**Positional hobby servo for brick models, with pulley wheel**

**Who and why**
- Children and hobbyists who motorise models built on the 8 mm brick grid. They need a small servo that pins straight into a model and turns to a commanded angle.
- Users who outgrow bricks must be able to fit the same drive in a common micro servo opening.

**Performance**
- Travel 180 degrees, at 600 degrees a second on 4.8 V.
- Stall torque 0.2 N m at 6 V, for seconds only.
- Holds 0.052 N m for long periods, and 0.4 kg hung from the wheel's rim.
- Free play at the wheel at most 5 degrees.
- Survives a 40 N thumb push along the output, and stays in its mount when the rim stalls.

**Must fit**
- Bricks: two pin holes 32 mm apart, 4.85 mm bore, counterbored 6.2 x 0.8 mm, in a 7.8 mm beam. Other parts pin to the wheel 8 mm from its axis.
- Servo opening: 23 x 12.5 mm, with 2 mm screws 27.8 mm apart.
- Horns: 20-tooth spline, 4.8 mm across.
- The wheel has a soft, grippy rim and can also pull a 2 mm cord.
- Host: 4.8 to 6 V, 1 A at most, pulses of 0.5 to 2.5 ms at 50 Hz, three 0.64 mm pins at 2.54 mm. Free lead at least 25 mm. The host can cut the supply.

**Size and mass**
- 40 mm wide (five grid units), at most 30 mm deep and 42 mm high, without the lead.
- At most 15 g.

**Environment**
- Indoors, dry, 0 to 40 °C.

**Making**
- 100,000 a year.
- Our trade is small plastic mouldings with bench assembly. We have no gear-cutting machines, and assembly is by hand.

**Design reasoning**

## What the loads come to

Heights count from the case's underside, and x from its middle.

- **Held load.** 0.4 kg is 3.92 N. With 0.052 N m to hold it, the rim's radius may be at most 0.052 / 3.92 = 13.3 mm. I take 12.85 mm over the soft ring, which needs 0.050 N m.
- **Stall at the rim.** 0.2 / 0.01285 = 16 N. It acts 33.6 mm up and tries to tip the servo out of its mount.
- **Thumb push.** 40 N goes straight down the output.
- **Speed.** 600 degrees a second is 100 rpm. A 10 mm brushed motor runs about 21,100 rpm at 4.8 V, so the gearing is 211 : 1.

## One drive, two ways to mount it

The 23 x 12.5 mm opening fixes the case at 22.6 x 12.2 mm. It also limits the gears to about 10 mm.

| Choice | Option | At the brief's limits | Result |
|---|---|---|---|
| Brick mount | Pin rings moulded on the case | 40 mm wide, can't enter a 23 mm opening | loses |
| | Bracket screwed through the ears | With rings under the ears, a 2 mm screw breaks into the pin hole after 1.8 mm | loses |
| | Frame that snaps round the case | No screws; comes off when its hooks are bent back | chosen |
| Gearing | Three meshes | 5.95 each: a 7-tooth pinion needs a 42-tooth wheel, 16.8 mm at module 0.4 | loses |
| | Four meshes, each gear on its own shaft | Centres add up to 23.3 mm before any wheel's radius | loses |
| | Four meshes folded on two shafts | Motor to output 11.3 mm | chosen |

The motor stands at one end and the potentiometer lies under the output at the other, both below a 1.05 mm deck. The gears run above the deck. The board lies beneath, so motor tabs and potentiometer legs solder straight into it.

## Gears from 21,100 rpm to 100

| Mesh | Teeth | Module | Face of wheel |
|---|---|---|---|
| Pinion to gear 1 | 9 : 44 | 0.2 | 0.9 mm |
| Gear 1 to gear 2 | 9 : 38 | 0.25 | 1.2 mm |
| Gear 2 to gear 3 | 8 : 26 | 0.35 | 2.2 mm |
| Gear 3 to output | 7 : 22 | 0.4 | 3.9 mm |

Module and face grow with the torque. Gears 1 and 3 turn on a 1 mm hardened pin. Gear 2 turns on the potentiometer's shaft, which saves a second pin and puts the sensor on the output's own axis.

**Torque available.** At 6 V, winding and bridge (8 ohms) pass 0.75 A, of which 0.06 A covers friction. 0.69 A x 1.96 mN m/A x 211 x 70% = 0.20 N m. Holding 0.052 N m takes about 0.24 A, or 0.4 W in the winding.

**Last mesh.** 0.2 N m at a working radius of 4.55 mm is 44 N on the teeth. I estimate 105 to 109 MPa at the root, against about 110 MPa for moist glass-filled nylon. That is too close to show that a stall is borne, and doesn't allow repeated blocking. Gear 2's pinion takes about 15 N over 2.2 mm at module 0.35, some two thirds of that stress or about 70 MPa, and acetal yields at about 65 MPa. By this estimate it doesn't bear a stall, so gear 2 needs a stronger material, such as gear 3's. Gear 1's teeth must be worked out too.

## Output shaft: side pull, push and stops

The output turns in a plain bearing in the top cover and is steadied below by the potentiometer's shaft. The wheel's pull and the tooth force add up to about 60 N at worst. Over 4.8 x 1.6 mm that is 8 MPa, against about 40 MPa at which ABS yields. Wear isn't shown: a running test must decide whether the cover needs an acetal bush.

The output gear's socket stops on the end of the potentiometer's shaft. A thumb push therefore goes into the potentiometer, bought for 50 N end load, and through its two hooks into the deck. Each hook has 3 x 0.3 mm of hold: 40 / 1.8 = 22 MPa, about half of the deck's yield.

A nub on the gear meets fixed edges at plus and minus 97 degrees. That leaves 7 degrees beyond each end of travel and stays inside the potentiometer's 220 degrees.

## A frame that lets the case in and keeps it

The ears rest on the two pin rings. Five hooks reach over the case's front: three low at the sides, one just above the right ear, and one on an arm over the left shoulder. The side fingers are 2.25 mm thick, 12.35 mm long and bend 0.6 mm: 1.5 x 2.25 x 0.6 / 12.35² = 1.3% strain, under the 1.5% or so that ABS bears repeatedly.

The arm's barb is 1.1 mm deep. The case goes in low, and ramps behind the ears and on the rings (1.45 mm together) lift it against that barb; the arm bends up and snaps over the front.

## Wheel between a pin's collar and lip

A brick pin grips 6.2 mm between collar and lip. The wheel is 5.8 mm thick, so its four holes need no counterbores. The ring sits in a 2.1 mm groove; with the ring off, the groove takes the cord. The wheel is fitted one spline tooth, 18 degrees, off square.

## Materials and processes

At 100,000 a year, moulds pay for the frame, case, wheel and plastic gears. Tall walls get 0.5 degrees of draft.

| Piece | Material | Process and what it asks |
|---|---|---|
| Frame | ABS | Moulded along the pin holes; windows in the back plate form the barbs without slides |
| Top, middle, bottom case | ABS | Two-plate moulds parted at the seams |
| Wheel | ABS | Moulded, two slides for the groove |
| Gear 1 | PA6 | Moulded, gate in a dimple |
| Gear 2 | Acetal | Same; takes up little water |
| Gear 3, output gear | PA6-GF30 | Same; highest tooth load |
| Pinion | Brass C360 | Drawn pinion wire, drilled and parted, so no gear cutting |
| Board | FR4 | Etched and reflowed |
| Label | PET | Die cut |

Bought: motor, potentiometer, gear pin, four 1 x 20 screws, M2 x 4 wheel screw, silicone ring 20 x 2, lead, socket and contacts.

## Lead and board

Three 1.2 mm cores leave through a notch at the lower seam, where a 0.2 mm ridge on the bottom cover pinches them. They pass between two of the frame's fingers to the socket, about 30 mm away.

In a servo opening the lead must fold down along the case's end. Beside a flat end it would need 22.6 + 1.2 = 23.8 mm, and the opening has 23. So the end has a recess below the notch, 3.8 mm wide and 1 mm deep, which brings this to 22.8 mm. The wall is only 1.05 mm thick, so it steps in behind the recess, and the board ends 0.95 mm shorter there. Above the notch the middle case's wall is thickened to about 1.3 mm, so that the ridge has something to pinch the lead against.

The board is drawn bare; it is to carry a controller, a 1.8 A bridge and a 3.3 V regulator. Two resistors let the controller read the supply. Besides the angle, its firmware, which isn't in the model yet, has two duties:

- **Reversal.** It shorts the motor to a stop before driving it the other way.
- **Stall.** After a time that a heating test sets, it pulses the bridge to cut the motor back to the 0.24 A of the held load: on for 0.24 x 8 / 6 = 32% of the time at 6 V, and 40% at 4.8 V. Full current returns with the next commanded angle, but not before a rest that the same test sets.

## Assembly and service

1. Press the pinion on the motor. Solder the lead to the loose board.
2. Press the gear pin into the deck. Snap in the potentiometer, then push in the motor.
3. Drop on gears 1, 2 and 3 with grease. Press on the output gear.
4. Solder the board from below.
5. Fit the top cover, then the bottom cover, which a key lets close one way only. Drive four screws from below.
6. Stick on the label and snap the servo into the frame.
7. Fit ring, wheel and wheel screw.

To reach the gears, take off wheel and frame, undo four screws and lift the top cover. To reach the board, slit the label at the lower seam as well.

## Check against the brief

| Target | Verdict |
|---|---|
| 180 degrees | Met mechanically; stops at ±97 |
| 600 degrees/s at 4.8 V | 21,100 / 211 = 100 rpm by calculation, unloaded and without margin; to be tested, and a shortfall needs a faster winding |
| 0.2 N m at 6 V | 0.20 by calculation, without margin; at 40 °C the winding has 8% more resistance, which leaves 0.18: missed, so the motor needs a winding of lower resistance. The 70% efficiency is to be tested, and whether the last gear pair's teeth bear the stall; gear 2's acetal teeth don't by estimate, and need a stronger material |
| 0.052 N m and 0.4 kg held | Torque met, 0.050 N m needed at the rim; heating to be tested |
| Free play 5 degrees | Estimated 3.3; to be tested |
| 40 N push | Within the potentiometer's 50 N; hooks to be tested |
| Stays in mount at stall | Not shown: how far the ear's hook and the arm give under the 16 N must be worked out, then tested |
| Pin holes, spline | Met: 4.85 mm holes 32 mm apart, counterbored 6.2 x 0.8, beam 7.8; wheel's holes 8 mm off its axis; 20 teeth, 4.8 mm across |
| Servo opening and screws | Met by dimensions: 22.8 x 12.3 mm with the label on and the lead folded into its recess, and 2.2 mm ear holes 27.8 mm apart, because 2.0 mm would leave the screws no play. The lead folds tightly over the recess's edge: to be tested |
| Soft rim and 2 mm cord | Rim met, though the ring may slip in its groove near stall; with the ring off the cord fits, but it has no anchor and pulls by friction: both to be tested. Slip calls for a tighter ring and a cord anchor |
| Host supply, pulses and pins | Voltage and pins met, 0.75 A at stall; pulses, and the current on a sudden reversal, depend on the controller's firmware: to be tested. At full speed the motor generates 6 - 0.06 x 8 = 5.5 V, so a plain reversal would draw (6 + 5.5) / 8 = 1.4 A, over the host's 1 A. The controller therefore shorts the motor to a stop first, which costs a moment each time and leaves the 0.75 A of a standing start |
| Lead 25 mm | Met, about 30 |
| 40 x 30 x 42 mm | Met: 40 x 25.7 x 36.5 |
| 15 g | Estimated 13.5; to be weighed |
| Indoors, 0 to 40 °C | Unsealed, suits dry use; temperature to be tested |
| 100,000 a year by hand | All bench work; time per piece still to be worked out |

Weak spots, all still open:

- At stall the servo takes 4.5 W until the controller cuts the motor back. A child's jammed model can't count on the host to switch off within seconds, so it depends on the controller: nothing else on board cuts the current. The board needs a resettable fuse as well.
- The last gear pair has almost no reserve at stall, and forcing the wheel by hand can break it. It and gear 2 need stronger materials, and the wheel a slipping clutch.
- The cord groove is only 1.05 mm deep, so a cord must lead in straight. Whether that will do is to be asked of the buyer.
- The wall between the wheel's pin holes and its groove is about 0.5 mm. What it bears from a pin must be worked out; a thinner ring would leave more, but make the cord's groove shallower still.
- Putting the servo into the frame or taking it out bends the 1.95 mm thick arm by 1.1 mm: 1.5 x 1.95 x 1.1 / 12.35² = 2.1% strain, over the 1.5% for repeated use, which suits occasional removal only. The arm must get thinner.

design.py (build123d, millimetres) builds the pieces and their assembly, and ends with product, the parts list, where each made piece names the folder of its shop programs. Its other words: bodies: what moves as one, the first standing still; joins: how the copies of a body hold; joints: a tree, each at 0 in the pose drawn; couples: gears, screws, belts and cables; cables: drawn only; order: each copy with the way it comes from, and how far; show: about six seconds of the product at work; stands: false if it is held, hung or bolted down; mounted: what a wall, door or bench holds; yearly: how many are made in a year; spec: the ratings, loads, sizes and flows of such a product; drives: what moves each axis; tools: tool points with their payload. Part 1 of 2:

FILE: design.py
"""180 degree 9 g servo, clipped into a brick frame, with a grooved wheel on its output."""

from math import acos, cos, hypot, pi, radians, sin, sqrt, tan

from build123d import *


DRAFT = 0.5  # degrees, on the tall walls; teeth, lips and small bores are straight
SLOPE = tan(radians(DRAFT))
PLAY = 0.06  # a side, where moulded pieces locate each other
END_PLAY = 0.1  # at each thrust face, 0.3 in a stack of two gears
CLEAR = 0.15  # where pieces must not touch
RIB_R, RIB_BITE = 0.3, 0.1  # crush ribs, and how far each stands into what it grips

# Case; heights count from its underside
CASE_L, CASE_W, CASE_R = 22.6, 12.2, 0.4  # at the seams; the draft narrows it to 22.4 x 12
WALL, ROOF = 1.05, 0.95  # the turret's roof is thinner over the stop nub
LOWER_SEAM = 4.2
UPPER_SEAM, SHOULDER_Z, TURRET_Z = 16, 22.7, 27
EDGE_R, INNER_R = 0.2, 0.3
EAR_SPAN, EAR_T, EAR_PITCH, EAR_HOLE, EAR_SLOT = 32.3, 2.3, 27.8, 2.2, 1.1
EAR_LEAD, RING_LEAD, LEAD_IN_ANGLE = 1, 0.45, 20  # ramps behind the ears and on the rings, together higher than the arm's barb
OUTPUT_X, TURRET_D = 5.25, 11.9
LOBE_W, LOBE_REACH, LOBE_R = 6.2, 8.8, 2  # over the gear pin; the reach counts from the output
TONGUE_H, TONGUE_STEP = 0.5, 0.4  # stepped lip of the lower seam
KEY_X, KEY_W, KEY_H = 5, 2, 1  # in the back of the lower seam: the bottom cover closes one way round only
LIP_H, LIP_T, LIP_GAP = 0.6, 0.9, (-4.25, 7.1)  # lips on the deck, open beside gear 1 and the potentiometer's hooks
SCREW_D, SCREW_L, SCREW_HEAD_D, SCREW_HEAD_H = 1, 20, 1.7, 0.6
SCREW_PITCH_X, SCREW_PITCH_Y, CORNER_BOSS_D = 19.8, 9.4, 3.2
SCREW_HOLE, SCREW_PILOT, SCREW_SEAT_D, SCREW_SEAT_Z = 1.12, 0.8, 1.85, 0.7
DECK_UNDER = UPPER_SEAM - WALL
PARTITION_H = 4
RELIEF_D, TURRET_ROOM_D = 10.3, 10.1  # the walls are hollowed beside the wheels
LOBE_ROOM_W = 4.3
LEDGE_W, LEDGE_REACH, LEDGE_X = 1.1, 0.7, (-2.6, 3.8)  # under the board

# Gear train from the motor out, ratio 211: module, centres, then teeth, shift and tip diameter of pinion and of wheel
# Contact ratios 1.38, 1.31, 1.29 and 1.19; with all bearing play taken up, 1.23, 1.17, 1.25 and 1.09
MESHES = [
    (0.2, 5.3, (9, 0.5, 2.35), (44, -0.5, 9.05)),
    (0.25, 6, (9, 0.75, 3), (38, -0.22, 10)),
    (0.35, 6, (8, 0.45, 3.75), (26, -0.3, 9.65)),
    (0.4, 6, (7, 0.45, 3.85), (22, 0.1, 9.75)),  # both shifts are positive, for thick teeth where the load is highest
]
PRESSURE_ANGLE, BACKLASH, TIP_CLEARANCE = 20, 0.02, 0.06  # the backlash comes off each gear
CENTRES = [centres for _, centres, *_ in MESHES]
RATIOS = [wheel[0] / pinion[0] for *_, pinion, wheel in MESHES]
PIN_X = OUTPUT_X - CENTRES[3]
MOTOR_X = PIN_X - CENTRES[0]
GEAR_1_Z, GEAR_2_Z, GEAR_3_Z, OUTPUT_Z = 16.2, 17.3, 18.7, 21.1  # undersides
FACE_1, FACE_2, FACE_3, FACE_4 = 0.9, 1.2, 2.2, 3.9  # wheels' widths
THRUST_Z, THRUST_D = 25.2, 6.4  # the output's bearing in the turret and the collar that runs on it
PIN_D, PIN_L, PIN_Z, PIN_BOSS_D = 1, 12, 14.3, 2.3
RUN_FIT, JOURNAL_FIT, SLIP_FIT = 0.04, 0.12, 0.04  # play on the diameter, to which the moulds' core pins are ground; about 3 degrees of lash in all
PIN_FIT = 0.01  # tight in the deck and free in the cover; the two blind holes trap the pin
BORE_LEAD = 0.2  # lead-in of the small bores
GATE_R, DIMPLE_D, DIMPLE_H = 2.3, 1.8, 0.5  # each gear's gate tears off in a dimple, clear of the next wheel
PINION_H, PINION_FIT = 1.8, 0.01  # its reamed bore is so much under the motor's ground shaft

# Output gear
SHAFT_D, SPLINE_TEETH, SPLINE_ROOT, SPLINE_L, SHAFT_TOP = 4.8, 20, 4.3, 3, 30.5
SPLINE_GRIP, SPLINE_DRAFT = 0.02, 1  # the wheel's socket is so much smaller at its floor and widens to its mouth: it goes on by thumb and doesn't rock
FLAT_BITE = 0.05  # of the crush ribs on the potentiometer's flat: a light press, because its shaft takes the push
CORING_IN, CORING_OUT, CORING_H, CORING_BRIDGE = 3.3, 5.6, 2, 2.6
TRAVEL, OVERTRAVEL = 180, 7
STOP_ANGLE = TRAVEL / 2 + OVERTRAVEL
NUB_REACH, NUB_W, NUB_H = 4.9, 2.4, 0.95

# Motor, frame size M10
MOTOR_D, MOTOR_FLATS, MOTOR_L, MOTOR_CAP_L = 10, 8, 11.5, 1.6
MOTOR_PLAY, MOTOR_SEAT_PLAY = 0.2, 0.1  # a side, at the pocket's mouth and under the deck
MOTOR_BUSH_D, MOTOR_BUSH_H, MOTOR_BOSS_D, MOTOR_BOSS_H = 3.6, 0.8, 3.4, 1
MOTOR_SHAFT_D, MOTOR_SHAFT_OUT = 0.8, 3
PINION_BORE = MOTOR_SHAFT_D - PINION_FIT
PINION_Z = DECK_UNDER + MOTOR_SHAFT_OUT - PINION_H  # flush: the press stops on the shaft's end
TAB_PITCH, TAB_W, TAB_T, LEG_OUT = 6.8, 0.9, 0.2, 0.3

# Potentiometer
POT_L, POT_W, POT_H, POT_CORNER = 9, 9.8, 4, 2.5
POT_BUSH_D, POT_BUSH_H, POT_BUSH_FIT, POT_COLLAR_D, POT_COLLAR_TOP = 4, 1.1, 0.02, 2, 16.9
POT_SHAFT_D, POT_SHAFT_TOP, POT_FLAT, POT_FLAT_L = 1.2, 24.6, 0.3, 2.6
POT_LEG_X, POT_LEG_PITCH, POT_LEG_W, POT_LEG_T = -0.6, 2, 0.5, 0.25
POT_HOOK_W, POT_HOOK_T, POT_HOOK_L, POT_HOOK_NOSE = 3, 0.6, 4.4, 0.9  # two hooks snap through the deck
POT_BARB, POT_HOOK_ROOM, POT_HOOK_PLAY = 0.35, 0.45, 0.05
POT_PEG_D, POT_PEG_H, POT_PEG_X, POT_PEG_PITCH = 1, 0.9, -3.4, 7.2  # two pegs clock it

# Board
BOARD_L, BOARD_W, BOARD_T, BOARD_NOTCH_R = 20.1, 9.7, 0.8, 1.8
BOARD_TOP = DECK_UNDER - MOTOR_L
BOARD_Z = BOARD_TOP - BOARD_T
BOARD_HOLE, TAB_HOLE, LEG_HOLE = 3.8, 1.1, 0.8
LEAD_PAD_X = 7.4

# Lead and socket: JR pattern, three ways at 2.54 for 0.64 square pins
WIRE_D, LEAD_Z = 1.2, 4.8
LEAD_PINCH = 0.2
LEAD_RECESS = 1  # in the case's end, where the lead folds down to pass a servo opening
SOCKET_AT, SOCKET_RISE, SOCKET_ROLL = (38.7, 0, 15.1), 35, 132
SOCKET_L, SOCKET_W, SOCKET_T, SOCKET_PITCH = 14, 7.9, 2.7, 2.54
SOCKET_GRIP_L, SOCKET_STEP, SOCKET_KEY, SOCKET_EDGE = 5.3, 0.12, 0.5, 0.2
SOCKET_WAY, SOCKET_NOSE, SOCKET_MOUTH = 1.8, 0.8, 1
LATCH_FROM, LATCH_TO, WINDOW_TO, LATCH_W, LATCH_SINK = 5.8, 8.4, 10.4, 1.3, 0.25
CONTACT_FROM, CONTACT_L, CONTACT_BOX, CONTACT_T, CONTACT_GAP, CRIMP_L = 2, 11.1, 1.7, 0.2, 0.5, 4

LABEL_W, LABEL_H, LABEL_T, LABEL_Z, LABEL_R = 21, 10.8, 0.1, 0.5, 1.5

# Frame; pin holes of the 8 mm brick system (LEGO Technic): 4.85, counterbored 6.2 x 0.8, in a beam 7.8 long
MODULE, BRICK_HOLE, BRICK_SEAT_D, BRICK_SEAT_H, BEAM_L = 8, 4.85, 6.2, 0.8, 7.8
RING_PITCH, RING_D = 4 * MODULE, 8
RING_Z = UPPER_SEAM - RING_D / 2
FRAME_W, FRAME_R = 27.4, 1
PLATE_T = 1.8  # back plate
HOOK_FACE = PLATE_T + CASE_W + CLEAR
HOOK_NOSE = 3  # long enough for ramps of 18 degrees at the sides and 27 on the arm
FRAME_DEPTH = HOOK_FACE + HOOK_NOSE
STEM_DEPTH, STEM_R = HOOK_FACE + 1.5, 0.7
FINGER_ROOT = CASE_L / 2 + CLEAR  # inner face of the side fingers at the plate
BARB, ARM_BARB, BARB_LAND, HOOK_R = 0.6, 1.1, 0.3, 0.5
LEFT_HOOK, LOW_HOOK, HIGH_HOOK, EAR_HOOK = (1.8, 7.5), (1.7, 4.15), (5.5, 7.5), (18.45, 21.4)
ARM_X, ARM_HOOK_X, ARM_TOP = (-11.25, -5.1), -9.6, 24.8
PLATE_SLOPE_X = (-3.7, -1.4)
WINDOW_W = 2.6  # windows in the plate, through which the mould forms the barbs

# Wheel
WHEEL_D, WHEEL_T, WHEEL_Z, WHEEL_R = 24, 5.8, 30.7, 0.7
HUB_D, HUB_Z = 7.6, 27.5
TYRE_D, TYRE_CORD, GROOVE_W = 25.7, 1.9, 2.1
WHEEL_HOLES, WHEEL_TURN = 4, 360 / SPLINE_TEETH  # it stands one spline tooth off square
HOLE_LEAD = 0.3  # the holes have no counterbores, so that the whole wheel lies between a pin's collar and its lip
WELL_D, WELL_FLOOR = 5, 1
POCKET_IN, POCKET_OUT, POCKET_H, HOLE_BOSS_D = 7.6, 19.4, 4.2, 8
M2_D, M2_L, M2_HEAD_D, M2_HEAD_H, M2_KEY, M2_HOLE, M2_PILOT = 2, 4, 3.8, 2, 1.5, 2.2, 1.7

BASE = (Align.CENTER, Align.CENTER, Align.MIN)
HANG = (Align.CENTER, Align.CENTER, Align.MAX)
FROM_LEFT = (Align.MIN, Align.CENTER)


def level(z):
    return Plane.XY.offset(z)


def polar(radius, angle):
    return radius * cos(angle), radius * sin(angle)


def drafted(outline, height, angle=DRAFT, radius=0.0):
    """A sketch extruded up or down by height, its sides leaning in by the draft and its far edges rounded."""
    neutral = Plane((0, 0, outline.vertices()[0].Z), z_dir=(0, 0, height))
    prisms = [Solid.extrude(face, (0, 0, height)) for face in outline.faces()]
    prisms = [prism.draft([side for side in prism.faces() if abs(side.normal_at().Z) < 0.5], neutral, angle) for prism in prisms]
    return [prism.fillet(radius, prism.edges().group_by(Axis.Z)[-1 if height > 0 else 0]) if radius else prism for prism in prisms]


def waisted(d, length):
    """A through hole along z that two core pins form: d in the middle, drafted toward both ends."""
    mouth = d / 2 + length / 2 * SLOPE
    with BuildPart() as hole:
        with BuildSketch(Plane.XZ):
            Polygon((0, 0), (mouth, 0), (d / 2, length / 2), (mouth, length), (0, length), align=None)
        revolve(axis=Axis.Z)
    return hole.part


def pin_hole(length):
    """The brick system's pin hole along z, counterbored at both ends."""
    with BuildPart() as hole:
        add(waisted(BRICK_HOLE, length))
        with Locations((0, 0, 0), (0, 0, length - BRICK_SEAT_H)):
            Cylinder(BRICK_SEAT_D / 2, BRICK_SEAT_H, align=BASE)
    return hole.part


def corners():
    """The places of the four case screws."""
    return GridLocations(SCREW_PITCH_X, SCREW_PITCH_Y, 2, 2)


def case_outline(inset=0.0, z=0.0):
    with BuildSketch(level(z)) as outline:
        RectangleRounded(CASE_L - 2 * inset, CASE_W - 2 * inset, CASE_R)
    return outline.sketch


def room_outline(inset=0.0, z=0.0, motor=False):
    """The inside of the case between its corner bosses, which are hollowed where the motor stands."""
    with BuildSketch(level(z)) as outline:
        Rectangle(CASE_L - 2 * (WALL + inset), CASE_W - 2 * (WALL + inset))
        with corners():
            Circle(CORNER_BOSS_D / 2 + inset, mode=Mode.SUBTRACT)
        if motor:
            with Locations((-CASE_L / 2, 0)):
                Rectangle(CORNER_BOSS_D, CASE_W, mode=Mode.SUBTRACT)
            add(motor_outline(MOTOR_PLAY).moved(Pos(MOTOR_X, 0)))
    return outline.sketch


def turret_outline(z=0.0, inside=False):
    """The round turret over the output and the lobe over the gear pin, or the room in them."""
    d, width = (TURRET_ROOM_D, LOBE_ROOM_W) if inside else (TURRET_D, LOBE_W)
    reach, corner = (CENTRES[3] + width / 2, width / 2 - PLAY) if inside else (LOBE_REACH, LOBE_R)
    with BuildSketch(level(z)) as outline:
        with Locations((OUTPUT_X, 0)):
            Circle(d / 2)
            RectangleRounded(reach, width, corner, align=(Align.MAX, Align.CENTER))
        fillet([v for v in outline.vertices() if PIN_X + 0.5 < v.X < OUTPUT_X], 2 * EDGE_R)
    return outline.sketch


def motor_outline(grow=0.0):
    with BuildSketch() as outline:
        Circle(MOTOR_D / 2 + grow)
        Rectangle(MOTOR_FLATS + 2 * grow, 2 * MOTOR_D, mode=Mode.INTERSECT)
    return outline.sketch


def toothing(module, gear, root_r, first, z):
    """Involute teeth, radial under the base circle, with fully rounded roots; the first one points to the angle given."""
    teeth, shift, tip_d = gear
    alpha, step = radians(PRESSURE_ANGLE), 2 * pi / teeth
    pitch_r = module * teeth / 2
    base_r = pitch_r * cos(alpha)
    thickness = module * (pi / 2 + 2 * shift * tan(alpha)) - BACKLASH

    def half(radius):
        roll = acos(min(base_r / radius, 1))
        return thickness / (2 * pitch_r) + tan(alpha) - alpha - (tan(roll) - roll)

    # The root's circle touches both flanks at their feet
    gap = step / 2 - half(base_r)
    foot_r = root_r * cos(gap) / (1 - sin(gap))
    if foot_r > base_r:
        round_r = module / 2
        for _ in range(20):
            round_r = base_r * (step / 2 - half(root_r + round_r))
        foot_r = hypot(base_r, sqrt((root_r + round_r) ** 2 - base_r**2) - round_r)
    elif base_r - foot_r < module / 10:
        foot_r = base_r
    start_r = max(foot_r, base_r)
    flank = [start_r + (tip_d / 2 - start_r) * (k / 5) ** 1.5 for k in range(6)]
    with BuildLine() as tooth:
        for side in (-1, 1):
            Spline([polar(r, side * half(r)) for r in flank])
            if foot_r < base_r:
                Line([polar(r, side * half(r)) for r in (foot_r, base_r)])
        ThreePointArc([polar(tip_d / 2, side * half(tip_d / 2)) for side in (-1, 0, 1)])
        ThreePointArc(polar(foot_r, half(foot_r)), polar(root_r, step / 2), polar(foot_r, step - half(foot_r)))
    with BuildSketch(level(z)) as outline:
        make_face([edge.rotate(Axis.Z, first + k * 360 / teeth) for k in range(teeth) for edge in tooth.edges()])
    return outline.sketch


def pinion_teeth(mesh, toward, z=0.0):
    """The pinion of a mesh, with a tooth toward its wheel."""
    module, centres, pinion, (_, _, wheel_d) = MESHES[mesh]
    return toothing(module, pinion, centres - wheel_d / 2 - TIP_CLEARANCE, toward, z)


def wheel_teeth(mesh, toward):
    """The wheel of a mesh, with a gap toward its pinion."""
    module, centres, (_, _, pinion_d), wheel = MESHES[mesh]
    return toothing(module, wheel, centres - pinion_d / 2 - TIP_CLEARANCE, toward + 180 / wheel[0], 0)


def spline_outline(grow, z):
    """The 20-tooth horn spline of 9 g servos."""
    step = 2 * pi / SPLINE_TEETH
    tooth = [(SPLINE_ROOT, -0.4), (SHAFT_D, -0.1), (SHAFT_D, 0.1), (SPLINE_ROOT, 0.4)]
    with BuildSketch(level(z)) as outline:
        Polygon([polar((d + grow) / 2, (k + part) * step) for k in range(SPLINE_TEETH) for d, part in tooth], align=None)
    return outline.sketch


def ear_ramps():
    """What the lead-ins take off the ears' back edges: they lift the case onto the rings against the arm's barb."""
    run = EAR_LEAD / tan(radians(LEAD_IN_ANGLE))
    with BuildPart() as ramps:
        with BuildSketch(Plane.YZ.offset(CASE_L / 2)):
            Polygon((CASE_W / 2 - run, 0), (CASE_W / 2 + run, 0), (CASE_W / 2 + run, 2 * EAR_LEAD), align=None)
        extrude(amount=EAR_SPAN - CASE_L)
        mirror(about=Plane.YZ)
    return ramps.part


def make_top_cover():
    """Origin at the upper seam."""
    shoulder, top, thrust = (z - UPPER_SEAM for z in (SHOULDER_Z, TURRET_Z, THRUST_Z))
    with BuildPart() as cover:
        add(drafted(case_outline(), shoulder, radius=EDGE_R))
        with BuildSketch(mode=Mode.PRIVATE) as ears:
            RectangleRounded(EAR_SPAN, CASE_W, CASE_R)
        add(drafted(ears.sketch, EAR_T))
        add(ear_ramps(), mode=Mode.SUBTRACT)
        add(drafted(turret_outline(z=shoulder - WALL), top - shoulder + WALL, radius=EDGE_R))
        # Slotted mounting holes in the ears
        with BuildSketch():
            with PolarLocations(EAR_PITCH / 2, 2):
                Circle(EAR_HOLE / 2)
                Rectangle(EAR_SPAN - EAR_PITCH, EAR_SLOT, align=FROM_LEFT)
        extrude(amount=EAR_T, mode=Mode.SUBTRACT)
        # Gear room
        add(drafted(room_outline(), shoulder - WALL), mode=Mode.SUBTRACT)
        with BuildSketch(mode=Mode.PRIVATE) as relief:
            with Locations((PIN_X, 0), (OUTPUT_X, 0)):
                Circle(RELIEF_D / 2)
        add(drafted(relief.sketch, shoulder - WALL), mode=Mode.SUBTRACT)
        add(drafted(turret_outline(shoulder - WALL, inside=True), top - shoulder + WALL - ROOF), mode=Mode.SUBTRACT)
        # A pad under the roof holds the gears down and the pin's end, and rings the output; its two edges are the end stops
        with BuildSketch(level(thrust)):
            offset(turret_outline(inside=True), WALL / 3)
            for side in (-1, 1):
                with Locations(Pos(OUTPUT_X, 0) * Rot(Z=side * STOP_ANGLE) * Pos(0, side * (NUB_W - TURRET_D) / 2)):
                    Rectangle(TURRET_D, TURRET_D, align=FROM_LEFT, mode=Mode.SUBTRACT)
            with Locations((OUTPUT_X - NUB_W / 2, 0)):
                Rectangle(TURRET_D, TURRET_D, align=FROM_LEFT, mode=Mode.SUBTRACT)
            with Locations((OUTPUT_X, 0)):
                Circle(THRUST_D / 2)
        extrude(amount=top - thrust - WALL / 2)
        # The output's bearing
        with Locations((OUTPUT_X, 0, thrust)):
            Cylinder((SHAFT_D + JOURNAL_FIT) / 2, top - thrust, align=BASE, mode=Mode.SUBTRACT)
            Cone(SHAFT_D / 2 + BORE_LEAD, SHAFT_D / 2, BORE_LEAD, align=BASE, mode=Mode.SUBTRACT)
        with Locations((PIN_X, 0, thrust)):
            Cylinder((PIN_D + PIN_FIT) / 2, PIN_Z + PIN_L + CLEAR - THRUST_Z, align=BASE, mode=Mode.SUBTRACT)
            Cone(PIN_D / 2 + BORE_LEAD / 2, PIN_D / 2, BORE_LEAD / 2, align=BASE, mode=Mode.SUBTRACT)
        # Pilot holes of the case screws
        with corners():
            Cylinder(SCREW_PILOT / 2, SCREW_SEAT_Z + SCREW_L + 0.8 - UPPER_SEAM, align=BASE, mode=Mode.SUBTRACT)
            Cone(SCREW_HOLE / 2, SCREW_PILOT / 2, 0.3, align=BASE, mode=Mode.SUBTRACT)
    return cover.part


def lead_notch():
    """The notch in the middle case for the lead; the bottom cover's ridge closes it."""
    with BuildPart() as notch:
        with Locations((CASE_L / 2, 0, LEAD_Z + WIRE_D / 2 - LOWER_SEAM)):
            Box(3 * WALL, 3 * WIRE_D + 0.2, WIRE_D + TONGUE_H, align=HANG)
    return notch.part


def key_notch():
    """The notch in the middle case's back for the bottom cover's key."""
    with BuildPart() as notch:
        with Locations((KEY_X, CASE_W / 2, KEY_H + PLAY)):
            Box(KEY_W + 2 * CLEAR, 3 * WALL, KEY_H + PLAY + TONGUE_H, align=HANG)
    return notch.part


def make_middle_case():
    """Origin at the lower seam."""
    deck, under = UPPER_SEAM - LOWER_SEAM, DECK_UNDER - LOWER_SEAM
    pin_floor = PIN_Z - LOWER_SEAM
    with BuildPart() as case:
        add(drafted(case_outline(), deck))
        # Tongue of the lower seam, with its lead-in
        extrude(case_outline(TONGUE_STEP + PLAY, -TONGUE_H), TONGUE_H)
        chamfer(case.edges().group_by(Axis.Z)[0], EDGE_R)
        add(drafted(room_outline(z=-TONGUE_H, motor=True), under + TONGUE_H), mode=Mode.SUBTRACT)
        # Lips that locate the top cover
        extrude(room_outline(PLAY, deck), LIP_H)
        chamfer(case.edges().group_by(Axis.Z)[-1], EDGE_R)
        with BuildSketch(level(deck)):
            add(room_outline(PLAY + LIP_T))
            with Locations((LIP_GAP[0], 0)):
                Rectangle(LIP_GAP[1] - LIP_GAP[0], CASE_W, align=FROM_LEFT)
        extrude(amount=LIP_H, mode=Mode.SUBTRACT)
        # Partition between the motor's and the potentiometer's pockets, and the pin's boss
        with BuildSketch(level(under), mode=Mode.PRIVATE) as partition:
            with Locations((MOTOR_X + MOTOR_FLATS / 2 + MOTOR_SEAT_PLAY, 0)):
                Rectangle(WALL, CASE_W - WALL, align=FROM_LEFT)
        add(drafted(partition.sketch, -PARTITION_H))
        # The wall is thicker over the lead's notch: the bottom cover's ridge pinches the lead against it
        with BuildSketch(level(under), mode=Mode.PRIVATE) as pad:
            with Locations((CASE_L / 2 - LEAD_RECESS - TONGUE_STEP, 0)):
                Rectangle(LEAD_RECESS, 3 * WIRE_D + 0.2, align=FROM_LEFT)
        add(drafted(pad.sketch, LEAD_Z + WIRE_D / 2 - DECK_UNDER))
        with Locations((PIN_X, 0, pin_floor - WALL)):
            Cylinder(PIN_BOSS_D / 2, GEAR_1_Z - END_PLAY - PIN_Z + WALL, align=BASE)
        with Locations((PIN_X, 0, pin_floor)):
            Cylinder((PIN_D - PIN_FIT) / 2, GEAR_1_Z - PIN_Z, align=BASE, mode=Mode.SUBTRACT)
        with Locations((PIN_X, 0, GEAR_1_Z - END_PLAY - LOWER_SEAM)):
            Cone(PIN_D / 2 - 0.1, PIN_D / 2 + 0.15, 0.25, align=HANG, mode=Mode.SUBTRACT)
        # Gear 2 stands on this collar, which is open toward gear 1
        with BuildSketch(level(deck)):
            with Locations((OUTPUT_X, 0)):
                Circle(POT_BUSH_D / 2 + CLEAR + WALL)
                Circle(POT_BUSH_D / 2 + CLEAR, mode=Mode.SUBTRACT)
            with Locations((PIN_X, 0)):
                Circle(RELIEF_D / 2, mode=Mode.SUBTRACT)
        extrude(amount=GEAR_2_Z - END_PLAY - UPPER_SEAM)
        # Seat of the motor's bush, with crush ribs and a lead-in
        with BuildSketch(level(under)), Locations((MOTOR_X, 0)):
            Circle(MOTOR_BUSH_D / 2 + PLAY)
            with PolarLocations(MOTOR_BUSH_D / 2 + RIB_R - RIB_BITE, 6):
                Circle(RIB_R, mode=Mode.SUBTRACT)
        extrude(amount=WALL, mode=Mode.SUBTRACT)
        with Locations((MOTOR_X, 0, under)):
            Cone(MOTOR_BUSH_D / 2 + 0.2, MOTOR_BUSH_D / 2 - 0.1, 0.3, align=BASE, mode=Mode.SUBTRACT)
        # The potentiometer's bush bears all round in the deck; holes for its pegs and slots for its hooks
        with BuildSketch(level(under)), Locations((OUTPUT_X, 0)):
            Circle((POT_BUSH_D - POT_BUSH_FIT) / 2)
            with Locations((POT_PEG_X, 0)), GridLocations(0, POT_PEG_PITCH, 1, 2):
                Circle((POT_PEG_D + SLIP_FIT) / 2)
            slot = POT_HOOK_ROOM + POT_HOOK_T + POT_HOOK_PLAY
            with GridLocations(0, POT_W - 2 * (POT_BARB - POT_HOOK_PLAY) - slot, 1, 2):
                Rectangle(POT_HOOK_W + 2 * CLEAR, slot)
        extrude(amount=WALL, mode=Mode.SUBTRACT)
        with Locations((OUTPUT_X, 0, under)):
            Cone(POT_BUSH_D / 2 + BORE_LEAD / 2, (POT_BUSH_D - BORE_LEAD) / 2, BORE_LEAD, align=BASE, mode=Mode.SUBTRACT)
        with Locations((0, 0, -TONGUE_H)), corners():
            add(waisted(SCREW_HOLE, deck + TONGUE_H), mode=Mode.SUBTRACT)
        add([lead_notch(), key_notch()], mode=Mode.SUBTRACT)
    return case.part


def make_bottom_cover():
    """Origin in its underside."""
    with BuildPart() as cover:
        add(drafted(case_outline(z=LOWER_SEAM), -LOWER_SEAM, radius=EDGE_R))
        add(drafted(room_outline(z=LOWER_SEAM), WALL - LOWER_SEAM, radius=INNER_R), mode=Mode.SUBTRACT)
        extrude(motor_outline(CLEAR).moved(Pos(MOTOR_X, 0, BOARD_TOP - CLEAR)), LOWER_SEAM, mode=Mode.SUBTRACT)
        # The end wall steps in behind the lead's recess
        with Locations((CASE_L / 2 - LEAD_RECESS, 0, WALL / 2)):
            Box(WALL, SCREW_PITCH_Y, LOWER_SEAM - WALL / 2, align=(Align.MAX, Align.CENTER, Align.MIN))
        # Rebate for the middle case's tongue
        extrude(case_outline(TONGUE_STEP, LOWER_SEAM), -TONGUE_H - PLAY, mode=Mode.SUBTRACT)
        # Recess in which the lead folds down
        with Locations((CASE_L / 2 - LEAD_RECESS, 0, 0)):
            Box(2 * LEAD_RECESS, 3 * WIRE_D + 0.2, LOWER_SEAM, align=(Align.MIN, Align.CENTER, Align.MIN), mode=Mode.SUBTRACT)
        # A ridge on the stepped wall pinches the lead in its notch
        with BuildSketch(Plane.XZ):
            with Locations((CASE_L / 2 - LEAD_RECESS - TONGUE_STEP / 2, LOWER_SEAM)):
                Trapezoid(TONGUE_STEP, LEAD_PINCH, 70, align=(Align.CENTER, Align.MIN))
                Rectangle(TONGUE_STEP, 2 * TONGUE_H, align=(Align.CENTER, Align.MAX))
        extrude(amount=1.5 * WIRE_D, both=True)
        # The key; turned round, the cover stands on it, wide open
        with BuildSketch(level(LOWER_SEAM - TONGUE_H - PLAY)), Locations((KEY_X, CASE_W / 2 - PLAY)):
            Rectangle(KEY_W, WALL - PLAY, align=(Align.CENTER, Align.MAX))
        extrude(amount=TONGUE_H + PLAY + KEY_H)
        chamfer(cover.edges().group_by(Axis.Z)[-1], EDGE_R)
        # Ledges that keep the board, and the motor that stands on it, from backing out
        with BuildSketch(level(WALL)):
            with Locations([(x, 0) for x in LEDGE_X]):
                Rectangle(LEDGE_W, CASE_W - WALL)
            Rectangle(CASE_L, CASE_W - 2 * (WALL + LEDGE_REACH), mode=Mode.SUBTRACT)
        extrude(amount=BOARD_Z - CLEAR - WALL)
        with corners():
            Cylinder(SCREW_HOLE / 2, LOWER_SEAM, align=BASE, mode=Mode.SUBTRACT)
            Cylinder(SCREW_SEAT_D / 2, SCREW_SEAT_Z, align=BASE, mode=Mode.SUBTRACT)
    return cover.part


def dimple_depth(face):
    return min(DIMPLE_H, face / 3)


def gate_dimple(face):
    """The hollow in a wheel's underside that hides the stub of its gate."""
    with BuildPart() as dimple, Locations((-GATE_R, 0)):
        Cone(DIMPLE_D / 2, DIMPLE_D / 2 - BORE_LEAD, dimple_depth(face), align=BASE)
    return dimple.part


def compound_gear(mesh, toward_driver, toward_driven, face, height, shaft_d):
    """The wheel of one mesh under the pinion of the next; it turns freely on its shaft."""
    bore_r = (shaft_d + RUN_FIT) / 2
    with BuildPart() as gear:
        extrude(wheel_teeth(mesh, toward_driver), face)
        extrude(pinion_teeth(mesh + 1, toward_driven, face), height - face)
        Cylinder(bore_r, height, align=BASE, mode=Mode.SUBTRACT)
        Cone(bore_r + BORE_LEAD, bore_r, BORE_LEAD, align=BASE, mode=Mode.SUBTRACT)
        add(gate_dimple(face), mode=Mode.SUBTRACT)
    return gear.part


def make_first_gear():
    return compound_gear(0, 180, 0, FACE_1, GEAR_3_Z - END_PLAY - GEAR_1_Z, PIN_D)


def make_second_gear():
    return compound_gear(1, 180, 180, FACE_2, OUTPUT_Z - END_PLAY - GEAR_2_Z, POT_SHAFT_D)


def make_third_gear():
    return compound_gear(2, 0, 0, FACE_3, THRUST_Z - END_PLAY - GEAR_3_Z, PIN_D)


def make_output_gear():
    top = SHAFT_TOP - OUTPUT_Z
    with BuildPart() as gear:
        extrude(wheel_teeth(3, 180), FACE_4)
        Cylinder(THRUST_D / 2, THRUST_Z - END_PLAY - OUTPUT_Z, align=BASE)
        Cylinder(SHAFT_D / 2, top - SPLINE_L, align=BASE)
        extrude(spline_outline(0, top - SPLINE_L), SPLINE_L)
        # Lead-in of the spline
        with BuildSketch(Plane.XZ):
            Polygon((SHAFT_D / 2, top - 0.35), (SHAFT_D / 2, top), (SHAFT_D / 2 - 0.35, top), align=None)
        revolve(axis=Axis.Z, mode=Mode.SUBTRACT)
        # Stop nub, outside the bearing's ring and buttressed by the teeth that never come into mesh
        with BuildSketch():
            Rectangle(NUB_REACH, NUB_W, align=FROM_LEFT)
            Circle(NUB_REACH, mode=Mode.INTERSECT)
            Circle(THRUST_D / 2 + CLEAR, mode=Mode.SUBTRACT)
        extrude(amount=FACE_4 + NUB_H)
        # Cored from below; the gate lies in a bridge that feeds hub and rim
        with BuildSketch():
            Circle(CORING_OUT / 2)
            Circle(CORING_IN / 2, mode=Mode.SUBTRACT)
            Rectangle(CORING_OUT, CORING_BRIDGE, align=(Align.MAX, Align.CENTER), mode=Mode.SUBTRACT)
        extrude(amount=CORING_H, mode=Mode.SUBTRACT)
        add(gate_dimple(FACE_4), mode=Mode.SUBTRACT)
        # Socket for the potentiometer's shaft: its floor stops on the shaft's end, and two crush ribs on its flat take out the lash
        Cylinder((POT_SHAFT_D + SLIP_FIT) / 2, POT_SHAFT_TOP - POT_FLAT_L - OUTPUT_Z + CLEAR, align=BASE, mode=Mode.SUBTRACT)
        with BuildSketch():
            Circle((POT_SHAFT_D + SLIP_FIT) / 2)
            with Locations((POT_SHAFT_D / 2 - POT_FLAT + SLIP_FIT / 2, 0)):
                Rectangle(POT_SHAFT_D, 2 * POT_SHAFT_D, align=FROM_LEFT, mode=Mode.SUBTRACT)
            with Locations((POT_SHAFT_D / 2 - POT_FLAT + RIB_R / 2 - FLAT_BITE, 0)), GridLocations(0, POT_SHAFT_D / 2, 1, 2):
                Circle(RIB_R / 2, mode=Mode.SUBTRACT)
        extrude(amount=POT_SHAFT_TOP - OUTPUT_Z, mode=Mode.SUBTRACT)
        Cone(POT_SHAFT_D / 2 + BORE_LEAD, POT_SHAFT_D / 2, BORE_LEAD, align=BASE, mode=Mode.SUBTRACT)
        # Pilot hole of the wheel screw
        with Locations((0, 0, top)):
            Cylinder(M2_PILOT / 2, M2_L + 0.5, align=HANG, mode=Mode.SUBTRACT)
            Cone(M2_PILOT / 2, M2_D / 2, 0.2, align=HANG, mode=Mode.SUBTRACT)
    return gear.part


def make_pinion():
    with BuildPart() as pinion:
        extrude(pinion_teeth(0, 0), PINION_H)
        Cylinder(PINION_BORE / 2, PINION_H, align=BASE, mode=Mode.SUBTRACT)
        Cone(PINION_BORE / 2 + 0.1, PINION_BORE / 2, 0.1, align=BASE, mode=Mode.SUBTRACT)
    return pinion.part


def hook(width, thick, barb):
    """A finger of the frame along z, its back at x = 0 and its barb toward -x; it lets go only when bent back."""
    with BuildPart() as finger:
        with BuildSketch(mode=Mode.PRIVATE) as section:
            RectangleRounded(thick + barb, width, HOOK_R, align=(Align.MAX, Align.CENTER))
        add(drafted(section.sketch, FRAME_DEPTH))
        fillet(finger.edges().group_by(Axis.Z)[-1], HOOK_R - EDGE_R)
        # Lead-in, blended into the front
        tip, over = -thick - barb, FRAME_DEPTH + HOOK_R
        with BuildSketch(Plane.XZ) as ramp:
            Polygon((tip, HOOK_FACE + BARB_LAND), (-thick, FRAME_DEPTH), (0, FRAME_DEPTH), (0, over), (tip, over), align=None)
            fillet(ramp.vertices().sort_by_distance((-thick, FRAME_DEPTH, 0))[0], FRAME_R)
        extrude(amount=width, both=True, mode=Mode.SUBTRACT)
    return finger.part


def hook_places():
    """Place, width, thickness and barb of each of the frame's five hooks."""
    side = FRAME_W / 2 - FINGER_ROOT
    tip = FINGER_ROOT - CASE_L / 2 + HOOK_FACE * SLOPE
    arm_root = SHOULDER_Z + FINGER_ROOT - CASE_L / 2
    return [
        (Pos(-FRAME_W / 2, sum(LEFT_HOOK) / 2) * Rot(Z=180), LEFT_HOOK[1] - LEFT_HOOK[0], side, BARB + tip),
        *[(Pos(FRAME_W / 2, (low + high) / 2), high - low, side, BARB + tip) for low, high in (LOW_HOOK, HIGH_HOOK, EAR_HOOK)],
        (Pos((ARM_HOOK_X + ARM_X[1]) / 2, ARM_TOP) * Rot(Z=90), ARM_X[1] - ARM_HOOK_X, ARM_TOP - arm_root, ARM_BARB + tip),
    ]


def frame_windows():
    """The rooms behind the barbs, open through the back plate."""
    with BuildPart() as windows:
        for place, width, thick, _ in hook_places():
            with BuildSketch(mode=Mode.PRIVATE) as window:
                with Locations(place * Pos(-thick - WINDOW_W / 2, 0)):
                    Rectangle(WINDOW_W, width + 0.1)
            add(drafted(window.sketch, HOOK_FACE))
    return windows.part


def make_frame():
    """Lies on its back: x along the case, y up the case, z toward the front."""
    half, root = FRAME_W / 2, FINGER_ROOT + 0.05
    with BuildPart() as frame:
        # Back plate
        with BuildSketch(mode=Mode.PRIVATE) as plate:
            Polygon(
                (-half, 0), (half, 0), (half, SHOULDER_Z), (PLATE_SLOPE_X[1], SHOULDER_Z), (PLATE_SLOPE_X[0], ARM_TOP),
                (ARM_X[0], ARM_TOP), (ARM_X[0], UPPER_SEAM), (-half, UPPER_SEAM), align=None,
            )
            fillet([v for v in plate.vertices() if v.Y != UPPER_SEAM], FRAME_R)
        add(drafted(plate.sketch, PLATE_T))
        # Pin rings, on which the ears rest
        with BuildSketch(mode=Mode.PRIVATE) as rings:
            with Locations((0, RING_Z)):
                SlotCenterToCenter(RING_PITCH, RING_D)
                Rectangle(2 * root, RING_D, mode=Mode.SUBTRACT)
        add(drafted(rings.sketch, BEAM_L, radius=EDGE_R))
        # Ramps for the ears
        run = RING_LEAD / tan(radians(LEAD_IN_ANGLE))
        with BuildSketch(Plane.YZ):
            with Locations((UPPER_SEAM - BEAM_L * SLOPE, BEAM_L)):
                Polygon((RING_LEAD, -2 * run), (RING_LEAD, 0), (-RING_LEAD, 0), align=None)
        extrude(amount=RING_PITCH, both=True, mode=Mode.SUBTRACT)
        # The lower fingers and the arm are wider than their hooks, and end in round shoulders
        with BuildSketch(mode=Mode.PRIVATE) as stems:
            RectangleRounded(FRAME_W, RING_Z, FRAME_R, align=(Align.CENTER, Align.MIN))
            Rectangle(FRAME_W, 2 * (LOW_HOOK[0] + FRAME_R), mode=Mode.INTERSECT)
            Rectangle(2 * root, RING_Z, mode=Mode.SUBTRACT)
        add(drafted(stems.sketch, STEM_DEPTH, radius=STEM_R))
        with BuildSketch(mode=Mode.PRIVATE) as arm:
            with Locations((ARM_X[0], ARM_TOP)):
                Rectangle(ARM_HOOK_X + FRAME_R - ARM_X[0], ARM_TOP - SHOULDER_Z - root + CASE_L / 2, align=(Align.MIN, Align.MAX))
            fillet(arm.vertices().group_by(Axis.Y)[-1].sort_by(Axis.X)[0], FRAME_R)
        add(drafted(arm.sketch, STEM_DEPTH, radius=STEM_R))
        for place, width, thick, barb in hook_places():
            with Locations(place):
                add(hook(width, thick, barb))
        add(frame_windows(), mode=Mode.SUBTRACT)
        with Locations((0, RING_Z)), GridLocations(RING_PITCH, 0, 2, 1):
            add(pin_hole(BEAM_L), mode=Mode.SUBTRACT)
    return frame.part


def make_wheel():
    """Origin at the end of its hub."""
    under = WHEEL_Z - HUB_Z
    top, middle = under + WHEEL_T, under + WHEEL_T / 2
    with BuildPart() as wheel:
        with BuildSketch(Plane.XZ) as section:
            Polygon((0, 0), (HUB_D / 2, 0), (HUB_D / 2 + under * SLOPE, under), (WHEEL_D / 2, under), (WHEEL_D / 2, top), (0, top), align=None)
            fillet(section.vertices().group_by(Axis.X)[-1], WHEEL_R)
            fillet(section.vertices().group_by(Axis.Y)[0].sort_by(Axis.X)[-1], 2 * EDGE_R)
            # Groove for the tyre
            with Locations((TYRE_D / 2 - TYRE_CORD, middle)):
                SlotOverall(2 * GROOVE_W, GROOVE_W, align=FROM_LEFT, mode=Mode.SUBTRACT)
        revolve(axis=Axis.Z)
        # Pockets in the underside keep the walls even
        with BuildSketch(level(under), mode=Mode.PRIVATE) as pockets:
            Circle(POCKET_OUT / 2)
            Circle(POCKET_IN / 2 + EDGE_R, mode=Mode.SUBTRACT)
            with PolarLocations(MODULE, WHEEL_HOLES):
                Circle(HOLE_BOSS_D / 2 + EDGE_R, mode=Mode.SUBTRACT)
            fillet(pockets.vertices(), 0.5)
        add(drafted(pockets.sketch, POCKET_H, radius=INNER_R), mode=Mode.SUBTRACT)
        # Pin holes of the brick system, with a lead-in
        with Locations((0, 0, under)), PolarLocations(MODULE, WHEEL_HOLES):
            add(waisted(BRICK_HOLE, WHEEL_T), mode=Mode.SUBTRACT)
        with Locations((0, 0, top)), PolarLocations(MODULE, WHEEL_HOLES):
            Cone(BRICK_HOLE / 2, BRICK_HOLE / 2 + HOLE_LEAD, HOLE_LEAD, align=HANG, mode=Mode.SUBTRACT)
        # Splined socket with its lead-in, and the screw's well
        add(drafted(spline_outline(-SPLINE_GRIP, SHAFT_TOP - HUB_Z), HUB_Z - SHAFT_TOP, -SPLINE_DRAFT), mode=Mode.SUBTRACT)
        Cone(SHAFT_D / 2 + 0.1, SPLINE_ROOT / 2 - 0.1, 0.45, align=BASE, mode=Mode.SUBTRACT)
        Cylinder(M2_HOLE / 2, top, align=BASE, mode=Mode.SUBTRACT)
        with BuildSketch(level(top), mode=Mode.PRIVATE) as well:
            Circle(WELL_D / 2)
        add(drafted(well.sketch, SHAFT_TOP + WELL_FLOOR - HUB_Z - top, 2 * DRAFT), mode=Mode.SUBTRACT)
    return wheel.part


def make_label():
    with BuildPart() as label:
        with BuildSketch() as outline:
            Rectangle(LABEL_W, LABEL_H, align=(Align.CENTER, Align.MIN))
            fillet(outline.vertices().group_by(Axis.Y)[0], LABEL_R)
        extrude(amount=LABEL_T)
    return label.part


def make_control_board():
    """The bare board; the motor's rear boss passes through the large hole."""
    with BuildPart() as board:
        with BuildSketch():
            Rectangle(BOARD_L, BOARD_W)
            # Cut back behind the lead's recess
            with Locations((CASE_L / 2 - LEAD_RECESS - WALL - CLEAR, 0)):
                Rectangle(CASE_L, CASE_W, align=FROM_LEFT, mode=Mode.SUBTRACT)
            with corners():
                Circle(BOARD_NOTCH_R, mode=Mode.SUBTRACT)
            with Locations((MOTOR_X, 0)):
                Circle(BOARD_HOLE / 2, mode=Mode.SUBTRACT)
                with GridLocations(0, TAB_PITCH, 1, 2):
                    Circle(TAB_HOLE / 2, mode=Mode.SUBTRACT)
            with Locations((POT_LEG_X, 0)), GridLocations(0, POT_LEG_PITCH, 1, 3):
                Circle(LEG_HOLE / 2, mode=Mode.SUBTRACT)
        extrude(amount=BOARD_T)
    return board.part


def make_motor():
    """Can and brush cap; origin in the front face."""
    with BuildPart() as motor:
        extrude(motor_outline(), -MOTOR_L)
        fillet(motor.edges().group_by(Axis.Z)[-1], 0.4)
        Cylinder(MOTOR_BUSH_D / 2, MOTOR_BUSH_H, align=BASE)
        chamfer(motor.edges().group_by(Axis.Z)[-1], 0.1)
        with GridLocations(3.4, 5, 2, 2):
            Cylinder(0.55, 0.5, align=HANG, mode=Mode.SUBTRACT)
        with Locations((0, 0, -MOTOR_L)):
            Cylinder(MOTOR_BOSS_D / 2, MOTOR_BOSS_H, align=HANG)
            with GridLocations(0, TAB_PITCH, 1, 2):
                Box(TAB_W, TAB_T, BOARD_T + LEG_OUT, align=HANG)
            # Notches where the can is staked over the cap
            with GridLocations(MOTOR_FLATS, 0, 2, 1):
                Box(0.6, 1.6, MOTOR_CAP_L, align=BASE, mode=Mode.SUBTRACT)
        with Locations((0, 0, MOTOR_BUSH_H)):
            Cylinder((MOTOR_SHAFT_D + SLIP_FIT) / 2, MOTOR_L + MOTOR_BUSH_H, align=HANG, mode=Mode.SUBTRACT)
    return motor.part


def make_motor_shaft():
    with BuildPart() as shaft:
        with Locations((0, 0, MOTOR_SHAFT_OUT)):
            Cylinder(MOTOR_SHAFT_D / 2, MOTOR_SHAFT_OUT + MOTOR_L - PLAY, align=HANG)
        chamfer(shaft.edges().group_by(Axis.Z)[-1], 0.1)
    return shaft.part


def make_potentiometer():
    """Body, bush, two hooks, two pegs and three legs; origin in the face that bears on the deck."""
    leg_x, foot = POT_LEG_X - OUTPUT_X, BOARD_Z - LEG_OUT - DECK_UNDER
    with BuildPart() as pot:
        with BuildSketch() as outline:
            Rectangle(POT_L, POT_W)
            chamfer(outline.vertices().group_by(Axis.X)[-1], POT_CORNER)
        extrude(amount=-POT_H)
        chamfer(pot.edges().group_by(Axis.Z)[-1], 0.3)
        Cylinder(POT_BUSH_D / 2, POT_BUSH_H, align=BASE)
        chamfer(pot.edges().group_by(Axis.Z)[-1], 0.1)
        with Locations((POT_PEG_X, 0)), GridLocations(0, POT_PEG_PITCH, 1, 2):
            Cylinder(POT_PEG_D / 2, POT_PEG_H, align=BASE)
        chamfer(pot.edges().filter_by_position(Axis.Z, POT_PEG_H - PLAY, POT_PEG_H + PLAY), BORE_LEAD)
        # Each hook stands in a notch of the body, and its barb lies on the deck
        tip, catch = POT_W / 2, WALL + POT_HOOK_PLAY
        face, back, root = tip - POT_BARB, tip - POT_BARB - POT_HOOK_T, catch - POT_HOOK_L
        with Locations((0, 0, root)), GridLocations(0, POT_W, 1, 2):
            Box(POT_HOOK_W + POT_HOOK_ROOM, 2 * (tip - back + POT_HOOK_ROOM), POT_H, align=BASE, mode=Mode.SUBTRACT)
        with BuildSketch(Plane.YZ):
            nose = catch + POT_HOOK_NOSE
            Polygon((back, root), (face, root), (face, catch), (tip, catch), (face, nose), (back, nose), align=None)
            mirror(about=Plane.YZ)
        extrude(amount=POT_HOOK_W / 2, both=True)
        with Locations((0, 0, -POT_H)):
            Cylinder(POT_BUSH_D / 2, 0.4, align=HANG)
        with GridLocations(0, POT_LEG_PITCH, 1, 3):
            with Locations((leg_x, 0, foot)):
                Box(POT_LEG_T, POT_LEG_W, -foot - POT_H + 1, align=BASE)
            with Locations((leg_x, 0, 1 - POT_H)):
                Box(-leg_x - POT_L / 4, POT_LEG_W, POT_LEG_T, align=(Align.MIN, Align.CENTER, Align.MAX))
        with Locations((0, 0, POT_BUSH_H)):
            Cylinder((POT_COLLAR_D + SLIP_FIT) / 2, POT_H, align=HANG, mode=Mode.SUBTRACT)
    return pot.part


def make_potentiometer_shaft():
    """Gear 2 runs on it; the output gear drives its flat and stands on its end."""
    top = POT_SHAFT_TOP - DECK_UNDER
    with BuildPart() as shaft:
        with Locations((0, 0, POT_BUSH_H - POT_H)):
            Cylinder(POT_COLLAR_D / 2, POT_COLLAR_TOP - DECK_UNDER + POT_H - POT_BUSH_H, align=BASE)
        Cylinder(POT_SHAFT_D / 2, top, align=BASE)
        with Locations((POT_SHAFT_D / 2, 0, top)):
            Box(2 * POT_FLAT, POT_SHAFT_D, POT_FLAT_L, align=HANG, mode=Mode.SUBTRACT)
        chamfer(shaft.edges().group_by(Axis.Z)[-1], 0.1)
    return shaft.part


def make_gear_pin():
    with BuildPart() as pin:
        Cylinder(PIN_D / 2, PIN_L, align=BASE)
        chamfer(pin.edges().filter_by(GeomType.CIRCLE), 0.1)
    return pin.part


def make_case_screw():
    with BuildPart() as screw:
        Cylinder(SCREW_HEAD_D / 2, SCREW_HEAD_H, align=BASE)
        fillet(screw.edges().group_by(Axis.Z)[-1], SCREW_HEAD_H / 2)
        Cylinder(SCREW_D / 2, SCREW_L, align=HANG)
        chamfer(screw.edges().group_by(Axis.Z)[0], SCREW_D / 4)
        with Locations((0, 0, SCREW_HEAD_H)), PolarLocations(0, 2, angular_range=180):
            Box(SCREW_D, SCREW_D / 4, 0.4, align=HANG, mode=Mode.SUBTRACT)
    return screw.part


def make_wheel_screw():
    with BuildPart() as screw:
        Cylinder(M2_HEAD_D / 2, M2_HEAD_H, align=BASE)
        chamfer(screw.edges().group_by(Axis.Z)[-1], 0.2)
        Cylinder(M2_D / 2, M2_L, align=HANG)
        chamfer(screw.edges().group_by(Axis.Z)[0], 0.3)
        with BuildSketch(level(M2_HEAD_H)):
            RegularPolygon(M2_KEY / 2, 6, major_radius=False)
        extrude(amount=-1.1, mode=Mode.SUBTRACT)
    return screw.part


def make_tyre():
    """As stretched into its groove."""
    with BuildPart() as tyre:
        Torus((TYRE_D - TYRE_CORD) / 2, TYRE_CORD / 2)
    return tyre.part


def make_socket_housing():
    """The wires come in at x = 0; the latches lie toward +z."""
    along = (Align.MIN, Align.CENTER, Align.CENTER)
    on_top = (Align.MIN, Align.CENTER, Align.MIN)
    with BuildPart() as socket:
        with BuildSketch(Plane.YZ) as nose:
            Rectangle(SOCKET_W - 2 * SOCKET_STEP, SOCKET_T)
            chamfer(nose.vertices().group_by(Axis.Y)[0], SOCKET_KEY)
        extrude(amount=SOCKET_L)
        chamfer(socket.edges().group_by(Axis.X)[-1], SOCKET_EDGE)
        Box(SOCKET_GRIP_L, SOCKET_W, SOCKET_T, align=along)
        # The walls between the latches are sunk, right across
        with Locations((LATCH_FROM, 0, SOCKET_T / 2 - LATCH_SINK)):
            Box(WINDOW_TO - LATCH_FROM, SOCKET_W, LATCH_SINK, align=on_top, mode=Mode.SUBTRACT)
        with GridLocations(0, SOCKET_PITCH, 1, 3):
            Box(SOCKET_L - SOCKET_NOSE, SOCKET_WAY, SOCKET_WAY, align=along, mode=Mode.SUBTRACT)
            Box(SOCKET_L, SOCKET_MOUTH, SOCKET_MOUTH, align=along, mode=Mode.SUBTRACT)
            with Locations((LATCH_FROM, 0, 0)):
                Box(WINDOW_TO - LATCH_FROM, SOCKET_WAY, SOCKET_T, align=on_top, mode=Mode.SUBTRACT)
            # The latch dips behind the contact's box
            with Locations((LATCH_FROM, 0, SOCKET_WAY / 2)):
                Box(LATCH_TO - LATCH_FROM, LATCH_W, (SOCKET_T - SOCKET_WAY) / 2, align=on_top)
            with Locations((LATCH_TO - 0.6, 0, SOCKET_WAY / 2 - 0.4)):
                Box(0.6, LATCH_W, 0.4, align=on_top)
    return socket.part


def make_socket_contact():
    """Crimp barrel, open channel and the box that grips the pin; in the socket's coordinates."""
    along = (Align.MIN, Align.CENTER, Align.CENTER)
    inside = CONTACT_BOX - 2 * CONTACT_T
    with BuildPart() as contact:
        with Locations((CONTACT_FROM, 0, 0)):
            Box(CONTACT_L, CONTACT_BOX, CONTACT_BOX, align=along)
            fillet(contact.edges().filter_by(Axis.X), 0.3)
            Box(CONTACT_L, inside, inside, align=along, mode=Mode.SUBTRACT)
        with Locations((CONTACT_FROM + CRIMP_L, 0, 0)):
            Box(LATCH_TO + PLAY - CONTACT_FROM - CRIMP_L, CONTACT_BOX, CONTACT_BOX, align=(Align.MIN, Align.CENTER, Align.MIN), mode=Mode.SUBTRACT)
        # Two dimples press on the pin
        with Locations((WINDOW_TO + 1, 0, 0)), GridLocations(0, (CONTACT_BOX - CONTACT_T + CONTACT_GAP) / 2, 1, 2):
            Cylinder((CONTACT_BOX - CONTACT_T - CONTACT_GAP) / 4, inside - CONTACT_T)
    return contact.part


SOCKET_PLACE = Pos(SOCKET_AT) * Rot(Y=-SOCKET_RISE) * Rot(X=SOCKET_ROLL)
WHEEL_PLACE = Pos(OUTPUT_X, 0, HUB_Z) * Rot(Z=WHEEL_TURN)
SCREW_PLACES = [Pos(i * SCREW_PITCH_X / 2, j * SCREW_PITCH_Y / 2, SCREW_SEAT_Z) * Rot(X=180) for i in (-1, 1) for j in (-1, 1)]
WAYS = (1, 0, -1)  # signal, supply, ground


def wire(way, colour):
    """One core of the lead: from its pad through the notch, up in a curve and a twist to its contact."""
    y = -way * WIRE_D
    mouth = SOCKET_PLACE * Pos(0, way * (SOCKET_PITCH - EDGE_R), 0)
    crimp = SOCKET_PLACE * Pos(CONTACT_FROM + CRIMP_L / 2, way * SOCKET_PITCH, 0)
    ahead = tuple(SOCKET_PLACE.x_axis.direction)
    twist = way * WIRE_D / 10
    points = [
        ((LEAD_PAD_X, y, BOARD_TOP + WIRE_D / 2), (1, 0, 0.4)),
        ((CASE_L / 2 - LEAD_RECESS - TONGUE_STEP / 2, y, LEAD_Z), (1, 0, 0)),
        ((CASE_L / 2 - WALL / 2, y, LEAD_Z), (1, 0, 0)),
        ((17.5, y, LEAD_Z + twist), (1, 0, 0.1)),
        ((24, y, 6.6 + twist), (1, 0, 0.4)),
        ((31, y, 10 + 2 * twist), (1, 0, 0.55 + twist)),
        (tuple(mouth.position), tuple(Vector(ahead) + SOCKET_PLACE.y_axis.direction * twist)),
        (tuple(crimp.position), ahead),
    ]
    return {"d": WIRE_D, "finish": colour, "through": [["frame", at, heading] for at, heading in points]}

if __name__ == "__main__":
    case_screw, contact = make_case_screw(), make_socket_contact()
    assembly = Compound(children=[
        Pos(0, CASE_W / 2 + PLATE_T, 0) * Rot(X=90) * make_frame(),  # Frame-1
        Pos(0, 0, LOWER_SEAM) * make_middle_case(),  # Middle case-1
        Pos(0, 0, UPPER_SEAM) * make_top_cover(),  # Top cover-1
        Pos(0, 0, 0) * make_bottom_cover(),  # Bottom cover-1
        *[place * case_screw for place in SCREW_PLACES],  # Case screw
        Pos(0, -CASE_W / 2, LABEL_Z) * Rot(X=90) * make_label(),  # Label-1
        Pos(MOTOR_X, 0, DECK_UNDER) * make_motor(),  # Motor-1
        Pos(MOTOR_X, 0, DECK_UNDER) * make_motor_shaft(),  # Motor shaft-1
        Pos(MOTOR_X, 0, PINION_Z) * make_pinion(),  # Pinion-1
        Pos(PIN_X, 0, PIN_Z) * make_gear_pin(),  # Gear pin-1
        Pos(PIN_X, 0, GEAR_1_Z) * make_first_gear(),  # First gear-1
        Pos(OUTPUT_X, 0, GEAR_2_Z) * make_second_gear(),  # Second gear-1
        Pos(PIN_X, 0, GEAR_3_Z) * make_third_gear(),  # Third gear-1
        Pos(OUTPUT_X, 0, OUTPUT_Z) * make_output_gear(),  # Output gear-1
        Pos(OUTPUT_X, 0, DECK_UNDER) * make_potentiometer(),  # Potentiometer-1
        Pos(OUTPUT_X, 0, DECK_UNDER) * make_potentiometer_shaft(),  # Potentiometer shaft-1
        Pos(0, 0, BOARD_Z) * make_control_board(),  # Control board-1
        WHEEL_PLACE * make_wheel(),  # Wheel-1
        Pos(OUTPUT_X, 0, WHEEL_Z + WHEEL_T / 2) * make_tyre(),  # Tyre-1
        Pos(OUTPUT_X, 0, SHAFT_TOP + WELL_FLOOR) * make_wheel_screw(),  # Wheel screw-1
        SOCKET_PLACE * make_socket_housing(),  # Socket housing-1
        *[SOCKET_PLACE * Pos(0, way * SOCKET_PITCH, 0) * contact for way in WAYS],  # Socket contact
    ])

BLACK, GREY, WHITE = "#1c1c1e plastic", "#626466 plastic", "#f2f0e8 plastic"
MOTOR = "brushed DC motor M10, 10 x 8 x 11.5, ground shaft 0.8, 6 V, 7.7 ohm, 27000 rpm"
POT = "servo potentiometer 5 kohm, carbon track, 220 degrees, snap-in with two hooks, hardened shaft with a flat, 50 N end load"
STALL_TORQUE = 0.2  # N m at 6 V
UP, DOWN = [0, 0, 1], [0, 0, -1]
INTO_SOCKET = [-cos(radians(SOCKET_RISE)), 0, -sin(radians(SOCKET_RISE))]
CONTACTS = [f"Socket contact-{k}" for k in (1, 2, 3)]

product = {
    "name": "180 degree micro servo with brick frame and pulley wheel",
    "yearly": 100000,
